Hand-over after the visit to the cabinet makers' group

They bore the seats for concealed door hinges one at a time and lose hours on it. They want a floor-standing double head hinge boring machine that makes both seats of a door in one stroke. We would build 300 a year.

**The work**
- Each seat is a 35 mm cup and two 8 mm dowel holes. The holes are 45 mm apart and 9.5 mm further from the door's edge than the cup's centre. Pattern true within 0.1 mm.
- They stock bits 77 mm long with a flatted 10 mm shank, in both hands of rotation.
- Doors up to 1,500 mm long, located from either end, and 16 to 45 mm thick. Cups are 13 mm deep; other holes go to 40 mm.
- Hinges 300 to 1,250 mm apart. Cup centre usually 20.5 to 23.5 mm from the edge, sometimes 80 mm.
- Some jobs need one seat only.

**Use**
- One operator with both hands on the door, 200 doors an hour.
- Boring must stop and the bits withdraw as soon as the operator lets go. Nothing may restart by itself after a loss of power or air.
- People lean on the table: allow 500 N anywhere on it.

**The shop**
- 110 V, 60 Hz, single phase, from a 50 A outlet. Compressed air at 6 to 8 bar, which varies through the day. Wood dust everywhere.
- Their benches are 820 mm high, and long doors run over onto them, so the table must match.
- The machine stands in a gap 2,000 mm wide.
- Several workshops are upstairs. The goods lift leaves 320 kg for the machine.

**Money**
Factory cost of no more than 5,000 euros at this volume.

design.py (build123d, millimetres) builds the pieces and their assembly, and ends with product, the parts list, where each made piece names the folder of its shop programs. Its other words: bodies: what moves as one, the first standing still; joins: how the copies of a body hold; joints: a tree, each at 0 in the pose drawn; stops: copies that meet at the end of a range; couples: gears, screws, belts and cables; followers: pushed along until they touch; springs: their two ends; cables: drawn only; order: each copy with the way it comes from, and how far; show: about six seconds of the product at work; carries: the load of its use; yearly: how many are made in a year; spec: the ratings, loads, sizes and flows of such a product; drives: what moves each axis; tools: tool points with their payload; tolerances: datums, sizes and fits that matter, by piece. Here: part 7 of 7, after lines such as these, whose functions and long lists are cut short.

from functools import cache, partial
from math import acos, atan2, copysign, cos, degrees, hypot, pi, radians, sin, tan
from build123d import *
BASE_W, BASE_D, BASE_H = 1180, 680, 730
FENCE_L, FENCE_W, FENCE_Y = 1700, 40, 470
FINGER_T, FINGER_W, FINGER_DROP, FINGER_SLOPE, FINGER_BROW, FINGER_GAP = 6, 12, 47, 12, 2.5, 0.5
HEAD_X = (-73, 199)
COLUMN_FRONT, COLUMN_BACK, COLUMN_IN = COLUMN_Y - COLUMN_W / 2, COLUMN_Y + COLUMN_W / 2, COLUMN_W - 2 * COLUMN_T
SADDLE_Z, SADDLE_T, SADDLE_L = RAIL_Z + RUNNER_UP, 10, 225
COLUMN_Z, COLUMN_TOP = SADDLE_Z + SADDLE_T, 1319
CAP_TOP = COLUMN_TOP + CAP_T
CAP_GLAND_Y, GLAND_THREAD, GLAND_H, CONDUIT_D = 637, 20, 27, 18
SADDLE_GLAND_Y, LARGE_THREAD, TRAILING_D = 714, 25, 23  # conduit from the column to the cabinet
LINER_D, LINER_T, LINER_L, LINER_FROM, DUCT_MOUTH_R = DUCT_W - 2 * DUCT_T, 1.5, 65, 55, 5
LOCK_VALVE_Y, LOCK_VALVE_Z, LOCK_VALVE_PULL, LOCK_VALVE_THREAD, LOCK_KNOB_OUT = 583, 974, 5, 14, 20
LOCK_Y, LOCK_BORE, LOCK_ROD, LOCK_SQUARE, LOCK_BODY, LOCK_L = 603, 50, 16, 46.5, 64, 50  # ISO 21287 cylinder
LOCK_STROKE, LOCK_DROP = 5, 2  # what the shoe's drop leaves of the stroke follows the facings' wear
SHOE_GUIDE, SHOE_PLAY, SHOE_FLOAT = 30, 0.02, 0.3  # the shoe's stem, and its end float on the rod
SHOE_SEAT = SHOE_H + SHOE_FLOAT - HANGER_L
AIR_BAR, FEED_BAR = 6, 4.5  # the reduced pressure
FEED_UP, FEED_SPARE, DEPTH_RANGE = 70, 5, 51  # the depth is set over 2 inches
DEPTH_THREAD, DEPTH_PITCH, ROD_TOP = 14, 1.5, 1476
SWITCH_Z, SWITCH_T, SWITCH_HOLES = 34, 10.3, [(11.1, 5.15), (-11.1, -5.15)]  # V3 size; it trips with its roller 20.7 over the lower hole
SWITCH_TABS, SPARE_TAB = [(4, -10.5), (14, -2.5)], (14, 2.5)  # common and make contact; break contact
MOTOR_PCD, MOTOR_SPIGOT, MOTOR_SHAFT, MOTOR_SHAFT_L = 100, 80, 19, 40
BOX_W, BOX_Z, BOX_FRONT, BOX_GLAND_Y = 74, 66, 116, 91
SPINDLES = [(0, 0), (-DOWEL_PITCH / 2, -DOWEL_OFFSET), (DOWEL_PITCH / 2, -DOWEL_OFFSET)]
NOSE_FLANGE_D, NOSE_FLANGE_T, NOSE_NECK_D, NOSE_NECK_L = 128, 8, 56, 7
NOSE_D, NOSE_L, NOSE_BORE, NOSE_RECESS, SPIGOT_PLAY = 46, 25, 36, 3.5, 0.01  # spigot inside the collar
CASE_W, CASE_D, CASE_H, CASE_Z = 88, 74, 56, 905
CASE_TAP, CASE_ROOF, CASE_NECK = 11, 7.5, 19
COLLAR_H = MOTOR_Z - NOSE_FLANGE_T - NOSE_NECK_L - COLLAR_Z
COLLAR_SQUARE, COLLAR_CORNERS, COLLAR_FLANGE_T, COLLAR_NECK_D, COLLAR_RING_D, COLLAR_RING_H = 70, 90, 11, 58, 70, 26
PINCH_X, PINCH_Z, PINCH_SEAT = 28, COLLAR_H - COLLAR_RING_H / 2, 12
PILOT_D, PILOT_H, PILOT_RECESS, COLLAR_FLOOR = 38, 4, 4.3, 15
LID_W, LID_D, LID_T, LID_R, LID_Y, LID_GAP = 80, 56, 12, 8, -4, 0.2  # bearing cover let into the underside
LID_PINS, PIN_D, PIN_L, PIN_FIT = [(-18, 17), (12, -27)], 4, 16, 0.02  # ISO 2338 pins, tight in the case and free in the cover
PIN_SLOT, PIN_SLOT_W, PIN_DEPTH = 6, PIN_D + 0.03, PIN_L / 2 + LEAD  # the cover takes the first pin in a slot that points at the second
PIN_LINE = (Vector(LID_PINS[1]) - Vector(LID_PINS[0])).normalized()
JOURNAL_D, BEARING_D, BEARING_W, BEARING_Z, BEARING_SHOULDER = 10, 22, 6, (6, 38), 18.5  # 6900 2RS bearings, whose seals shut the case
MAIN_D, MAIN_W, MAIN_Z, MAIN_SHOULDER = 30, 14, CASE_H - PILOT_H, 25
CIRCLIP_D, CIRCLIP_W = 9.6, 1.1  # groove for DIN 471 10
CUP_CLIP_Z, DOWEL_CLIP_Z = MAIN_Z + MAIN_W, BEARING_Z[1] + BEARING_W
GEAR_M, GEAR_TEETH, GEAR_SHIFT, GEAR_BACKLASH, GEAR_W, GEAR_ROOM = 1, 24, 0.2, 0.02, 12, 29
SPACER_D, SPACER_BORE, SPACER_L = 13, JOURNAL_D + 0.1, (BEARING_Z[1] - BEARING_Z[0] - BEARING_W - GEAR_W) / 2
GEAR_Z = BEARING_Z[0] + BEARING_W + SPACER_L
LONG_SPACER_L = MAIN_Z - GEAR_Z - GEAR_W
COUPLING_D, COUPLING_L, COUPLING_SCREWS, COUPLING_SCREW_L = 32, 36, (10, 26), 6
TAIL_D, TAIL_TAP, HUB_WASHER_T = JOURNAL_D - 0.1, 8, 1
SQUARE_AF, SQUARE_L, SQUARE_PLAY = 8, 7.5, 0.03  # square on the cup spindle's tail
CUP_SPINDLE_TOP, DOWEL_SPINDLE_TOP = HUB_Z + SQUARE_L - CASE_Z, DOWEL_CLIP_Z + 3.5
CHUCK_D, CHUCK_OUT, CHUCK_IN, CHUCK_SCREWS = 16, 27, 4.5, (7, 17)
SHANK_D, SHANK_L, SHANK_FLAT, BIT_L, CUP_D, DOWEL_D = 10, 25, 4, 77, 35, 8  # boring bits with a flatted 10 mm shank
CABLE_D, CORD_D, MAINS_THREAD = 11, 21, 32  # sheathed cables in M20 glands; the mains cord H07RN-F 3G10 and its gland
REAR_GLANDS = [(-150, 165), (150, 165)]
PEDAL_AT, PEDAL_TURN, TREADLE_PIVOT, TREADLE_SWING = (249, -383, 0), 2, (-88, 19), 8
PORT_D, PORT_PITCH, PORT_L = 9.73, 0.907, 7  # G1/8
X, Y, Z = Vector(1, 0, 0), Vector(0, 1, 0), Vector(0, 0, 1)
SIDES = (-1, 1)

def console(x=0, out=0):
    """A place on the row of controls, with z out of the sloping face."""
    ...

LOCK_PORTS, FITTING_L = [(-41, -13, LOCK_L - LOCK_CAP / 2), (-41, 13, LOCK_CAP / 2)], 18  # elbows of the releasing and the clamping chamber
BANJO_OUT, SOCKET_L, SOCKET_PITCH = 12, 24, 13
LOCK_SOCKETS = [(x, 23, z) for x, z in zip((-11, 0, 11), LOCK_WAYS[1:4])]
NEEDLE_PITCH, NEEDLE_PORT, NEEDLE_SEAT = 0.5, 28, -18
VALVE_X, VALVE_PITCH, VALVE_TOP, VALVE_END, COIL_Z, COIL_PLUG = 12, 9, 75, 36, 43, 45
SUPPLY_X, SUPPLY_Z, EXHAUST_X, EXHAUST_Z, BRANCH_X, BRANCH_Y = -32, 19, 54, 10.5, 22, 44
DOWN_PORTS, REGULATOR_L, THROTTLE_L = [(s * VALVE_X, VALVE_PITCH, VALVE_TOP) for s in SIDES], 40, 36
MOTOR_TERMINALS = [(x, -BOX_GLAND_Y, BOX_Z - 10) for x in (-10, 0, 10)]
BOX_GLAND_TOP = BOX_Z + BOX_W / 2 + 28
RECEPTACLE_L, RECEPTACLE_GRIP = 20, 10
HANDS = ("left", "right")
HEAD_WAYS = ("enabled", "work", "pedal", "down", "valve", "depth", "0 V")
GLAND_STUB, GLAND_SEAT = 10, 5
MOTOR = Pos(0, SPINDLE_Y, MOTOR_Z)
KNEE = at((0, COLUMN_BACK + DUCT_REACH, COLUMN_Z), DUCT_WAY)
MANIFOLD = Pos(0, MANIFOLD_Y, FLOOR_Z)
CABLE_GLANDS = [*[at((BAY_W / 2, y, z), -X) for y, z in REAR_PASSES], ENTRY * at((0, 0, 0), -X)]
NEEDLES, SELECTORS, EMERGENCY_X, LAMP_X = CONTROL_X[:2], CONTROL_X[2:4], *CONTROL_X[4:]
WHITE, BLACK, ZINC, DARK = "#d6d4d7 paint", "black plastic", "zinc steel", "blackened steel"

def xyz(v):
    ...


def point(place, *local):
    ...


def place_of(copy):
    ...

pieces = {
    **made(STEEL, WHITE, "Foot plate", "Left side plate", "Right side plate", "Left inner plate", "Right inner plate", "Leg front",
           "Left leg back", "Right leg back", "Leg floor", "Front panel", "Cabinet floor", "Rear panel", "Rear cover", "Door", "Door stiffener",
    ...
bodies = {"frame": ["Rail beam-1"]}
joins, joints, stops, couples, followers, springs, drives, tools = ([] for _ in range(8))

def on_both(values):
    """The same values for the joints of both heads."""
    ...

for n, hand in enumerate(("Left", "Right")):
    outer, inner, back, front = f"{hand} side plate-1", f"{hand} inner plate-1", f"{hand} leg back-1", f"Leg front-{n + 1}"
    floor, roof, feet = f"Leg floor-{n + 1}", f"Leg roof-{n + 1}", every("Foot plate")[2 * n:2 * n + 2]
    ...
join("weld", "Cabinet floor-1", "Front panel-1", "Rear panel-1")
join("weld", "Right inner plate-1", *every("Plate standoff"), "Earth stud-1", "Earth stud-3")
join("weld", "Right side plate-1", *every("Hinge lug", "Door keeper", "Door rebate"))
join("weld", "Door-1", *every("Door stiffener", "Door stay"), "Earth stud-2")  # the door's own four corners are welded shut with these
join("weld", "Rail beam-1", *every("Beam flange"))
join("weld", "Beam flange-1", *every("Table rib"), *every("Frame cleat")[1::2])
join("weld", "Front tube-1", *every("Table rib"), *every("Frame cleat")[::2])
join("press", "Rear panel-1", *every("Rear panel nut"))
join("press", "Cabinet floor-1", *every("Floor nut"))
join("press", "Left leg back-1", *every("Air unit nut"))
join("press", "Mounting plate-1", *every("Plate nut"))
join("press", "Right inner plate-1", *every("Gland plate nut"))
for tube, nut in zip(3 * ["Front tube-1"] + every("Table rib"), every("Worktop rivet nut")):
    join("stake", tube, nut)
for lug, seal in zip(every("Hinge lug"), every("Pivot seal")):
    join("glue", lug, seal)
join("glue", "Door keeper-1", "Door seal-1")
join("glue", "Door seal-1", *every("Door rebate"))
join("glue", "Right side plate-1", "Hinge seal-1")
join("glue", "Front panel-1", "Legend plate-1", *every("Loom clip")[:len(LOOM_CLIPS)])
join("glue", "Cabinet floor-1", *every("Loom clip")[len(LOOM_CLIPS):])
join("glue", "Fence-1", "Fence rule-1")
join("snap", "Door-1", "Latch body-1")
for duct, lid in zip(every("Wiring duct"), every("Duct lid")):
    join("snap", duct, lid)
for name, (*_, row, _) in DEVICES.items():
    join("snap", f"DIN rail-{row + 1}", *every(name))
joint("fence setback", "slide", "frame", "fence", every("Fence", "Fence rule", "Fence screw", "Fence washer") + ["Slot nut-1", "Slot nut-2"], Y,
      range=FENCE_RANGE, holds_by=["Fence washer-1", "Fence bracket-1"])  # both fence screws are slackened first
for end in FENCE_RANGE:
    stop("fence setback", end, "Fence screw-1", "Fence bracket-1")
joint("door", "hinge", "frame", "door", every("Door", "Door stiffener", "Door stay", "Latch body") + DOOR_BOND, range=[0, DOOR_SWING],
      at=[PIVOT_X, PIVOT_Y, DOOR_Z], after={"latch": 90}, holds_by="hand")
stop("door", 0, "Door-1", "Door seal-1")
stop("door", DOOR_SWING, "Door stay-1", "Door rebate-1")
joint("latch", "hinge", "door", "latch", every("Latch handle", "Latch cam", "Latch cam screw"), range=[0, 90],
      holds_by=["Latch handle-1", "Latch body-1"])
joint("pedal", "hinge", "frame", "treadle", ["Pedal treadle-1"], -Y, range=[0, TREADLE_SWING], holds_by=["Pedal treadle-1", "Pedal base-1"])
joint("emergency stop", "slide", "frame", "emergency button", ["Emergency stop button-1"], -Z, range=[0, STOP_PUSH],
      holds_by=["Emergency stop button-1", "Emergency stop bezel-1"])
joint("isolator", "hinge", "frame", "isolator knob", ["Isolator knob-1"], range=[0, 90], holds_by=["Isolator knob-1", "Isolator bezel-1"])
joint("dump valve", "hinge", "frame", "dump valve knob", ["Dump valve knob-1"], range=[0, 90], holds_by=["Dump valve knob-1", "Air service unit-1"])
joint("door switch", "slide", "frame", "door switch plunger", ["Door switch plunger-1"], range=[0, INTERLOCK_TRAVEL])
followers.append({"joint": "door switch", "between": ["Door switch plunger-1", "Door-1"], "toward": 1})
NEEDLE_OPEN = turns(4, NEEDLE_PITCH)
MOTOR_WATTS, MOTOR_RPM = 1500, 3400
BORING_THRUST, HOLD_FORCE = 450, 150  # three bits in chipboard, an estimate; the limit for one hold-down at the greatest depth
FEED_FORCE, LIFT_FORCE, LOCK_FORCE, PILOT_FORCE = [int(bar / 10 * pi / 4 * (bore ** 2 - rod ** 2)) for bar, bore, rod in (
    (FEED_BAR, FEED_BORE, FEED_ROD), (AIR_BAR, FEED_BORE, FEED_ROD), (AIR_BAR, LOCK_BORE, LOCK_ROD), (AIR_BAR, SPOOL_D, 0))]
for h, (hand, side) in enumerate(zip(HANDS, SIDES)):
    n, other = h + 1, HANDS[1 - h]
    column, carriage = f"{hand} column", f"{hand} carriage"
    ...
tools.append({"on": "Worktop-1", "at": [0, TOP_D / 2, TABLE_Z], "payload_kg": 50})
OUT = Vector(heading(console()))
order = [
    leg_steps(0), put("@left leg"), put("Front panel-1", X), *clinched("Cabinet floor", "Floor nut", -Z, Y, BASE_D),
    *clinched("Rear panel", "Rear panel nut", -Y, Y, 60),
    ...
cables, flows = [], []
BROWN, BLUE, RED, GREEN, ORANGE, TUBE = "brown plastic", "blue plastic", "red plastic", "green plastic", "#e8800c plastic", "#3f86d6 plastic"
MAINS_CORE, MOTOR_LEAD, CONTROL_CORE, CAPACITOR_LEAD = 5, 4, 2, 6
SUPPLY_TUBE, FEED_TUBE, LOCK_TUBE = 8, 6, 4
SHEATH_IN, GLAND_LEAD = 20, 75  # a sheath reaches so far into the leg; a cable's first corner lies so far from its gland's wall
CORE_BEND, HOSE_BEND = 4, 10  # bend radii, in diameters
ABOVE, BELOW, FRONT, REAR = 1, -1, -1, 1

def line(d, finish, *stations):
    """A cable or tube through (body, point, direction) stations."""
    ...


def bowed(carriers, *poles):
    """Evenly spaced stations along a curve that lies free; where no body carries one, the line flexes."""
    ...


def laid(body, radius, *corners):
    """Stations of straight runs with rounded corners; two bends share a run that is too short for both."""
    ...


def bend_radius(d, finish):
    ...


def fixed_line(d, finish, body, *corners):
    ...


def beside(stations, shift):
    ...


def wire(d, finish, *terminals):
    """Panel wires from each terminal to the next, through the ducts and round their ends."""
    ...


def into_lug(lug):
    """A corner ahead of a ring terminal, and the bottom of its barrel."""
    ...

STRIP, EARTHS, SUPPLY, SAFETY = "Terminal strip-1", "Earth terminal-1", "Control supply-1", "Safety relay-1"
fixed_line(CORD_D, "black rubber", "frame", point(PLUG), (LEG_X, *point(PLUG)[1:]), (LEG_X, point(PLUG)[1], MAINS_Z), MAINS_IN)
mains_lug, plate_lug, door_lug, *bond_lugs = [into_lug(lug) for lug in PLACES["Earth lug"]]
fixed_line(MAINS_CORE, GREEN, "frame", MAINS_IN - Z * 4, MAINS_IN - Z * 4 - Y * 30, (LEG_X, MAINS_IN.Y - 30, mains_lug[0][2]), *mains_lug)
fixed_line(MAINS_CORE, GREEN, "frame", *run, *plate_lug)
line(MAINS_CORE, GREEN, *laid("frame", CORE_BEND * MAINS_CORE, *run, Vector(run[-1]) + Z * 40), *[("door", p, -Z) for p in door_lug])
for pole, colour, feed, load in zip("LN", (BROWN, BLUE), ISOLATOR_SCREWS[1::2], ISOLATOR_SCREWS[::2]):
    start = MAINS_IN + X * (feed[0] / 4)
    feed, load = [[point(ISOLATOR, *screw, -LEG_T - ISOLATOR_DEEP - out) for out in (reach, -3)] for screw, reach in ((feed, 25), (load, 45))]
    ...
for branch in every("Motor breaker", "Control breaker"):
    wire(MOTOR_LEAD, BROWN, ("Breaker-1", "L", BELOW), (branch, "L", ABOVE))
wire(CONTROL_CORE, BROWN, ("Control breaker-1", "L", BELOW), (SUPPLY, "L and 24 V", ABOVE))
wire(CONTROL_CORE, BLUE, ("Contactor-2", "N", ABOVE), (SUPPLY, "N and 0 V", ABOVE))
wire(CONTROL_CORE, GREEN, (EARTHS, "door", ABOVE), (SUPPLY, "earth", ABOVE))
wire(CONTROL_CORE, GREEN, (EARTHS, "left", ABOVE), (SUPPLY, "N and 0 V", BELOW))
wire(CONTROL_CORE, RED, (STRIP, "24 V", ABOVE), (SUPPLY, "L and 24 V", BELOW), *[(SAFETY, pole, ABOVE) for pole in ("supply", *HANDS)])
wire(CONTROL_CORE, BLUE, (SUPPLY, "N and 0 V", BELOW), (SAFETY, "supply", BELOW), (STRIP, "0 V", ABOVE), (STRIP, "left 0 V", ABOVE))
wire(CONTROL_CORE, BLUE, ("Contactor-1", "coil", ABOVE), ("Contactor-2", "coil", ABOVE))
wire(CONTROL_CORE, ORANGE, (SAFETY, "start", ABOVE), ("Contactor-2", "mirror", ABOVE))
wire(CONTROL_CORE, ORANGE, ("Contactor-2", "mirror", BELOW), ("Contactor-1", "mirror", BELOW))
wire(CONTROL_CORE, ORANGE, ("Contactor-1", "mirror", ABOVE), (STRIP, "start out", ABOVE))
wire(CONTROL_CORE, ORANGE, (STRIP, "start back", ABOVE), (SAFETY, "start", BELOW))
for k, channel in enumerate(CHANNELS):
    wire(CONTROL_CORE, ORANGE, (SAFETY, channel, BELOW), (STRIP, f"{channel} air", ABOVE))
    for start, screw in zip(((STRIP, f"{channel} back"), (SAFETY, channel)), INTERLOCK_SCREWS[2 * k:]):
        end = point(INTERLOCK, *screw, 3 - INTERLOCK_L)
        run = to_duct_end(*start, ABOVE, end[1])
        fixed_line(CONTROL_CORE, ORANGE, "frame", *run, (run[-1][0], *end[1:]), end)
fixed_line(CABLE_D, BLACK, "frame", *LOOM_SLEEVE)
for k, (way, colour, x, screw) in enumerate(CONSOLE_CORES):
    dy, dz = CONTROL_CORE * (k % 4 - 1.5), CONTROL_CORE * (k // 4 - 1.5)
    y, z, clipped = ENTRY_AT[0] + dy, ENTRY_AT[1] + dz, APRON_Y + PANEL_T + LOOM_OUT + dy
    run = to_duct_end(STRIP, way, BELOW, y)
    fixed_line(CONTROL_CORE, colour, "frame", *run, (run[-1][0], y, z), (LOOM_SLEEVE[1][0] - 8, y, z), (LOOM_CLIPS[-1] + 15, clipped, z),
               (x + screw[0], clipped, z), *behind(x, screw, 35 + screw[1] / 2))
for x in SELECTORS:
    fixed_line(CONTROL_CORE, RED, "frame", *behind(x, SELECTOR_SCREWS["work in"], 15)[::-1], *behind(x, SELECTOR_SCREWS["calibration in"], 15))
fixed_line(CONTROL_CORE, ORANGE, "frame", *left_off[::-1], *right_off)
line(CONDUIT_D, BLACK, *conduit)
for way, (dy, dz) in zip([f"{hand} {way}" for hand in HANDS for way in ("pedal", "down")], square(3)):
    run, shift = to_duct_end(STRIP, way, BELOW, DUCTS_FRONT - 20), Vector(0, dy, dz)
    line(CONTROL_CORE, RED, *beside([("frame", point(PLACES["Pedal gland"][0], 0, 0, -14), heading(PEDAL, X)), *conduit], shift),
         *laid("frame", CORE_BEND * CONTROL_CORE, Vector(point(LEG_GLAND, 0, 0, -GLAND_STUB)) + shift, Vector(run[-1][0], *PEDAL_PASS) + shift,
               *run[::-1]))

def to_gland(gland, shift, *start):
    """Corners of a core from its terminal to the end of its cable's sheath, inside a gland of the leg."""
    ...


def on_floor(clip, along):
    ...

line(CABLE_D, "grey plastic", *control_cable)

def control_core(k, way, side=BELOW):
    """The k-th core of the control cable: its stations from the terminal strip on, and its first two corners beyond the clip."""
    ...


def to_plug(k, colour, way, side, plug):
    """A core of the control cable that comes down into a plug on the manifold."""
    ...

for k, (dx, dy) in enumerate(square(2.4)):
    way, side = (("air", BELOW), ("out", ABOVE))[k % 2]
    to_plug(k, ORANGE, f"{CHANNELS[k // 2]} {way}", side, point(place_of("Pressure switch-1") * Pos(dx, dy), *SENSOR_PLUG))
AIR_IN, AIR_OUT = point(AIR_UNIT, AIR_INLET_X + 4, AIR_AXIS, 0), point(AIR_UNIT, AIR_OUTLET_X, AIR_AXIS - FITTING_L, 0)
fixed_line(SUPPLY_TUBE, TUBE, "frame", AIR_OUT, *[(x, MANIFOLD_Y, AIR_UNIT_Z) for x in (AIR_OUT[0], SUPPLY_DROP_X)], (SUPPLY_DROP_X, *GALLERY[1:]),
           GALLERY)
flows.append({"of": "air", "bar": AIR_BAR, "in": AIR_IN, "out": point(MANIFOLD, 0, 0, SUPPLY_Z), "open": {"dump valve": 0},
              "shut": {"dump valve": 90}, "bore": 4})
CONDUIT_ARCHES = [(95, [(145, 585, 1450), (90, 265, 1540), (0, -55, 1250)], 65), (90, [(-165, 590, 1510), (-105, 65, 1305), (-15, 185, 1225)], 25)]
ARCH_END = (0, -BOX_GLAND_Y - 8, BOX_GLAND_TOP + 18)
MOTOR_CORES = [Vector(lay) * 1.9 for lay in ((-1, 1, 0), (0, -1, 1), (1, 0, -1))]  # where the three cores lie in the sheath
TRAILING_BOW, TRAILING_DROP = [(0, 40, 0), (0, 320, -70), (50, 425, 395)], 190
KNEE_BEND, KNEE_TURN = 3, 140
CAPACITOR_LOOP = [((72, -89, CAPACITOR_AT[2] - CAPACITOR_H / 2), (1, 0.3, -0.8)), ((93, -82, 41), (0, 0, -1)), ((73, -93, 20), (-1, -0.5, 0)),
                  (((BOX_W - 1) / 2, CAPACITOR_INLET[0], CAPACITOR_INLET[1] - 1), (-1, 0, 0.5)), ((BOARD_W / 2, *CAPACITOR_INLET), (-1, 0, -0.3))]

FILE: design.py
for h, (hand, x, side) in enumerate(zip(HANDS, HEAD_X, SIDES)):
    n, column, carriage = h + 1, f"{hand} column", f"{hand} carriage"
    motor, gland_x, gland_z = Pos(x, 0, 0) * MOTOR, *REAR_GLANDS[h]

    contactor, overload, timer = [f"{name}-{n}" for name in ("Contactor", "Overload relay", "Return timer")]
    way = {name: (STRIP, f"{hand} {name}", ABOVE) for name in HEAD_WAYS}
    wire(CONTROL_CORE, RED, (SAFETY, hand, BELOW), (overload, "trip", ABOVE))
    wire(CONTROL_CORE, RED, (overload, "trip", BELOW), way["enabled"], (contactor, "feed", ABOVE))
    wire(CONTROL_CORE, RED, (contactor, "coil", BELOW), way["work"])
    wire(CONTROL_CORE, RED, (contactor, "feed", BELOW), way["pedal"])
    wire(CONTROL_CORE, RED, way["down"], (timer, "break", ABOVE), (timer, "make", ABOVE))
    wire(CONTROL_CORE, RED, (timer, "break", BELOW), way["valve"])
    wire(CONTROL_CORE, RED, way["depth"], (timer, "coil", BELOW), (timer, "make", BELOW))
    wire(CONTROL_CORE, BLUE, way["0 V"], *[(device, "coil", ABOVE) for device in (timer, contactor)])

    # The trailing conduit hangs behind the cabinet, in a bow with slack for the whole traverse
    mouth, foot = Vector(gland_x, BASE_D + GLAND_H, gland_z), Vector(x, SADDLE_GLAND_Y, SADDLE_Z - GLAND_H)
    trailing = laid("frame", HOSE_BEND * TRAILING_D, mouth, *[mouth + corner for corner in TRAILING_BOW], foot - Z * TRAILING_DROP, foot)
    trailing[5:] = [(column, *station[1:]) for station in trailing[7:]]
    (climb, poles, fall), cap, end = CONDUIT_ARCHES[h], Vector(x, CAP_GLAND_Y, CAP_TOP + GLAND_H), Vector(point(motor, *ARCH_END))
    arch = bowed([column] * 4 + [None] * 5 + [carriage] * 6, cap, cap + Z * climb, *[X * x + pole for pole in poles], end + (Z - Y) * fall, end)
    line(TRAILING_D, BLACK, *trailing)
    line(CONDUIT_D, BLACK, *arch)

    def trailed(radius, across, up, cabinet, inside):
        """Stations from the cabinet through the trailing conduit and the knee into the column."""
        shift = Vector(across, -up, up)
        gland = [Vector(gland_x, y, gland_z) + shift for y in (BASE_D - GLAND_LEAD, BASE_D - GLAND_STUB)]
        knee = [*[(x + across, SADDLE_GLAND_Y - up, z) for z in (SADDLE_Z - 20, COLUMN_Z + KNEE_BEND)],
                *[point(Pos(x, 0, 0) * KNEE, across, -up, along) for along in (LINER_FROM, KNEE_TURN)]]
        return [*laid("frame", radius, *cabinet, *gland), *beside(trailing, shift), *laid(column, radius, *knee, *inside)]

    def to_column(d, finish, *way, before=()):
        line(d, finish, *before, *trailed(bend_radius(d, finish), *way))

    across_bay = [point(CABLE_GLANDS[h], 0, 0, out) for out in (-SHEATH_IN, GLAND_LEAD)] + ([] if h else [on_floor(1, 60), on_floor(2, -50)])
    rise = [(x, CAP_GLAND_Y, COLUMN_TOP - below) for below in (50, GLAND_STUB)]
    motor_cable = [*trailed(CORE_BEND * CABLE_D, 0, -4.2, across_bay, rise), *arch,
                   *[(carriage, point(motor, 0, -BOX_GLAND_Y, BOX_GLAND_TOP - below), -Z) for below in (3, 40)]]
    line(CABLE_D, "grey plastic", *motor_cable)
    motor_leads = [(GREEN, EARTHS, hand), (BROWN, STRIP, f"{hand} motor L"), (BLUE, STRIP, f"{hand} motor N")]
    for (colour, *start), lay, screw in zip(motor_leads, MOTOR_CORES, MOTOR_TERMINALS):
        line(MOTOR_LEAD, colour, *laid("frame", CORE_BEND * MOTOR_LEAD, *to_gland(CABLE_GLANDS[h], lay, *start, BELOW)),
             *beside(motor_cable[1:], lay), (carriage, point(motor * Pos(0, 0, -3), *screw), -Z))
    lead, barrel = bond_lugs[h]
    to_column(MOTOR_LEAD, GREEN, 3, 3, [barrel, lead, Vector(lead) - X * GLAND_LEAD], into_lug(place_of(f"Column earth lug-{n}")))
    switch, coil = place_of(f"Depth switch-{n}"), place_of(f"Valve coil-{n}")
    for k, (s, pole, (y, z)) in enumerate(zip(SIDES, ("work", "depth"), SWITCH_TABS)):
        rise = [(x + 1.2 * s, CAP_GLAND_Y - 6.6, level) for level in (COLUMN_TOP - 50, CAP_TOP + GLAND_H + 14 + 4 * k)]
        tab = [point(switch, -SWITCH_T / 2, y + RECEPTACLE_L + along, z) for along in (6, -RECEPTACLE_GRIP)]
        stations, ahead = control_core(4 * n + k, f"{hand} {pole}")
        to_column(CONTROL_CORE, "white plastic", 4 + s, 6.5, ahead, rise + tab, before=stations)
    for k, (s, pole, colour) in enumerate(zip(SIDES, ("valve", "0 V"), (RED, BLUE)), 2):
        to_plug(4 * n + k, colour, f"{hand} {pole}", BELOW, point(coil, 0, 1.2 * s - 17, COIL_PLUG))

    elbow, check, valve, lock, needle = [place_of(f"{name}-{n}")
                                         for name in ("Twin elbow", "Pilot check valve", "Lock valve", "Lock cylinder", "Speed valve")]
    down, up = [[point(MANIFOLD, side * VALVE_X, j * VALVE_PITCH, VALVE_TOP + rise) for rise in rises]
                for j, rises in ((1, (REGULATOR_L + THROTTLE_L, 190)), (-1, (0, 150)))]
    upper, lower = [[point(fitting, across, BANJO_OUT, -SOCKET_L - below) for below in (drop, 0)]
                    for fitting, across, drop in ((elbow, -SOCKET_PITCH, 170), (check, 0, 60))]
    from_valve, to_head = [[point(needle, s * along, 0, NEEDLE_SEAT) for along in (NEEDLE_PORT, NEEDLE_PORT + 65)] for s in SIDES]
    to_column(FEED_TUBE, TUBE, -6.5, 2, [*down, (gland_x, *down[1][1:])], upper)
    fixed_line(FEED_TUBE, TUBE, column, point(elbow, 0, BANJO_OUT, -SOCKET_L), point(check, 0, BANJO_OUT, SOCKET_L))
    fixed_line(FEED_TUBE, TUBE, "frame", *up, *from_valve[::-1])
    to_column(FEED_TUBE, TUBE, -1.5, 5.8, [*to_head, Vector(to_head[1]) - OUT * 120], lower)
    release, feed, clamp = [[point(valve * Pos(socket), 0, rise, 0) for rise in (0, loop)] for socket, loop in zip(LOCK_SOCKETS, (45, 90, 45))]
    to_column(LOCK_TUBE, TUBE, 7, 1, [point(MANIFOLD, side * BRANCH_X, BRANCH_Y + out, SUPPLY_Z) for out in (0, 38)],
              [(x - 22, COLUMN_BACK - 15, feed[1][2]), *feed[::-1]])
    for socket, port in zip((release, clamp), LOCK_PORTS):
        end = point(lock * Pos(0, 0, FITTING_L), *port)
        fixed_line(LOCK_TUBE, TUBE, column, *socket, (*end[:2], socket[1][2]), end)

    # Down stroke: the supply fills the upper chamber, and the lower one empties past the needle. Then the up stroke, and the lock on and off.
    top_port, bottom_port = point(elbow, 0, -PORT_L, 0), point(check, 0, -PORT_L, 0)
    silencer = point(MANIFOLD, EXHAUST_X - 2, -2 * VALVE_PITCH, EXHAUST_Z)
    spool, throttle, knob = f"{hand} valve", f"{hand} speed needle", f"{hand} lock knob"
    flows += [{"of": "air", "bar": AIR_BAR, "in": inlet, "out": outlet, "open": opened, "shut": shut, "bore": bore}
              for inlet, outlet, opened, shut, bore in (
        (AIR_IN, top_port, {spool: 0}, {spool: VALVE_PITCH}, 3),
        (bottom_port, silencer, {spool: 0, throttle: NEEDLE_OPEN}, {spool: VALVE_PITCH, throttle: NEEDLE_OPEN}, 2),
        (AIR_IN, bottom_port, {spool: VALVE_PITCH, throttle: NEEDLE_OPEN}, {spool: 0, throttle: NEEDLE_OPEN}, 2),
        (AIR_IN, point(lock, *LOCK_PORTS[1]), {knob: 0}, {knob: LOCK_VALVE_PULL}, 2),
        (AIR_IN, point(lock, *LOCK_PORTS[0]), {knob: LOCK_VALVE_PULL}, {knob: 0}, 2))]

    for s in SIDES:
        line(CAPACITOR_LEAD, "black rubber", *[(carriage, point(motor, s * p[0], *p[1:]), (s * w[0], *w[1:])) for p, w in CAPACITOR_LOOP])


def limits(datums, *features):
    return {"general": "ISO 2768-mK", "datums": [xyz(spot) for spot in datums], "features": list(features)}


def seat(spot, size, position=None, ra=0.8):
    return {"at": xyz(spot), "size": size, **({"position": position} if position else {}), "ra": ra}


def level(spot, within):
    return {"at": xyz(spot), "place": within}


# The fits, as bands about the drawn sizes: they give bearing seats H7, journals 10 k6, chucks 10 H7, the coupling's bore 19 H7,
# pilot and nose spigot H7/g6, the motor's recess 80 H7 and the lock shoe H7/f7. Grooves, spacers and gear use 0.09 of a circlip's 0.1 of room.
ON_PILOT, IN_CASE_RECESS = ((PILOT_D - SPIGOT_PLAY) / 2, 0, -PILOT_H / 2), (PILOT_D / 2, 0, CASE_H - PILOT_H / 2)
NOSE_SHOULDER, IN_NOSE_RECESS = -NOSE_FLANGE_T - NOSE_NECK_L, (MOTOR_SPIGOT / 2, 0, -NOSE_RECESS / 2)
ON_JOURNAL, STACK_R, GROOVE_R = (-JOURNAL_D / 2, 0, GEAR_Z), (JOURNAL_D + SPACER_D) / 4, (CIRCLIP_D + TAIL_D) / 4
IN_COUPLING, IN_PIN_HOLE = (-MOTOR_SHAFT / 2, 0, COUPLING_SCREWS[0]), (*LID_PINS[1], LID_T / 2)
IN_GUIDE, ON_STEM = (-SHOE_GUIDE / 2, 0, 0), ((SHOE_GUIDE - SHOE_PLAY) / 2, 0, SHOE_SEAT)
SLOT_WALLS = [Vector(*LID_PINS[0], LID_T / 2) + Z.cross(PIN_LINE) * s * PIN_SLOT_W / 2 for s in SIDES]
SQUARE_FLATS = [way * (SQUARE_AF - SQUARE_PLAY) / 2 + Z * (CUP_SPINDLE_TOP - SQUARE_L / 2) for way in (X, Y, -X, -Y)]
tolerances = {
    "Motor nose": limits([(MOTOR_PCD / 2, 0, 0), IN_NOSE_RECESS], seat(IN_NOSE_RECESS, "H7", ra=1.6),
                         seat(((NOSE_D - SPIGOT_PLAY) / 2, 0, NOSE_SHOULDER - NOSE_L / 2), "h6", 0.03),
                         level(((NOSE_D + NOSE_NECK_D) / 4, 0, NOSE_SHOULDER), 0.02)),
    "Head collar": limits([(MAIN_D, 0, 0), ON_PILOT], seat(ON_PILOT, "h6"), seat((MAIN_D / 2, 0, MAIN_W / 2 - PILOT_H), "H7", 0.02),
                          seat((-NOSE_D / 2, 0, PINCH_Z), "H7", 0.03), level((-COLLAR_NECK_D / 2, 0, COLLAR_H), 0.02)),
    "Gear case": limits([(PILOT_D, 0, CASE_H), IN_CASE_RECESS], seat(IN_CASE_RECESS, "H7"),
                        *[seat((x, y, BEARING_Z[1] + BEARING_W / 2), "H7", 0.03) for x, y in SPINDLES[1:]],
                        *[seat((x, y, LID_T + PIN_DEPTH / 2), "H7", 0.02) for x, y in LID_PINS]),
    "Gear case cover": limits([(0, CASE_NECK, LID_T), IN_PIN_HOLE, SLOT_WALLS[0]], seat(IN_PIN_HOLE, "H7"), level(SLOT_WALLS[1], 0.015),
                              *[seat((x, y, BEARING_Z[0] + BEARING_W / 2), "H7", 0.03) for x, y in SPINDLES]),
    "Drive coupling": limits([(-(MOTOR_SHAFT + COUPLING_D) / 4, 0, 0), IN_COUPLING], seat(IN_COUPLING, "H7", ra=1.6)),
    **{name: limits([ON_JOURNAL, (STACK_R, 0, BEARING_Z[0])], seat(ON_JOURNAL, "h6", ra=0.4),
                    seat((-SHANK_D / 2, 0, SHANK_L / 2 - CHUCK_OUT), "H7", 0.02), level((GROOVE_R, 0, clip + CIRCLIP_W), 0.03), *more)
       for name, clip, more in (("Cup spindle", CUP_CLIP_Z, [level(flat, 0.015) for flat in SQUARE_FLATS]), ("Dowel spindle", DOWEL_CLIP_Z, []))},
    **{name: limits([(-STACK_R, 0, 0)], level((-STACK_R, 0, length), 0.02))
       for name, length in (("Spindle spacer", SPACER_L), ("Thrust spacer", LONG_SPACER_L), ("Spindle gear", GEAR_W))},
    "Lock guide": limits([(LOCK_SQUARE / 2, 0, 0), IN_GUIDE], seat(IN_GUIDE, "H7")),
    "Lock shoe": limits([ON_STEM], seat(ON_STEM, "h7")),
}

product = {
    "name": "Double head hinge boring machine",
    "yearly": 300,
    "pieces": pieces, "bodies": bodies, "joins": joins, "joints": joints, "stops": stops, "couples": couples, "followers": followers,
    "springs": springs, "drives": drives, "tools": tools, "order": order, "cables": cables, "tolerances": tolerances,
    "carries": [{"on": ["Worktop-1"], "newtons": 500}],
    "show": [
        {"move": on_both({"valve": VALVE_PITCH, "feed": FEED_UP, "lock knob": LOCK_VALVE_PULL, "lock": LOCK_DROP}), "seconds": 0.8},
        {"move": {"left traverse": -380, "right traverse": 250, "fence setback": -63}, "seconds": 1.5},
        {"move": on_both({"lock knob": 0, "lock": 0, "selector": 45}), "seconds": 0.4},
        {"move": {"pedal": TREADLE_SWING, **on_both({"valve": 0, "cup spindle": 360})}, "seconds": 0.4, "steady": True},
        {"move": on_both({"feed": 0, "cup spindle": 1800}), "seconds": 1.6, "steady": True},
        {"move": {"pedal": 0, **on_both({"valve": VALVE_PITCH, "feed": FEED_UP, "cup spindle": 2520})}, "seconds": 0.8, "steady": True},
        {"move": on_both({"selector": 0, "finger": 180 + FINGER_SLOPE}), "seconds": 0.7},
    ],
    "spec": {
        "size": [FENCE_L, None, ROD_TOP],
        "grams": 240000,
        "volts": 110, "watts": 2 * MOTOR_WATTS, "rpm": MOTOR_RPM,  # watts at the shafts; the mains give about 4.2 kW
        "work": [{"drive": f"{hand} feed", "by": "fluid", "out": f"{hand} feed", "travel": FEED_UP, "newtons": BORING_THRUST + 2 * HOLD_FORCE,
                  "rated": FEED_FORCE} for hand in HANDS],
        "loads": [{"on": f"Gear case-{n}", "newtons": BORING_THRUST, "way": [0, 0, 1]} for n in (1, 2)],
        "flows": flows,
        "mates": [["Carriage plate-1", "IEC 80 base"], ["Motor nose-1", "IEC 80 B14 input"], ["Fence-1", "slot I8"],
                  ["Air service unit-1", "G1/4 port"], ["Front panel-1", "22 hole", point(console(EMERGENCY_X)), xyz(OUT)]],
    },
}
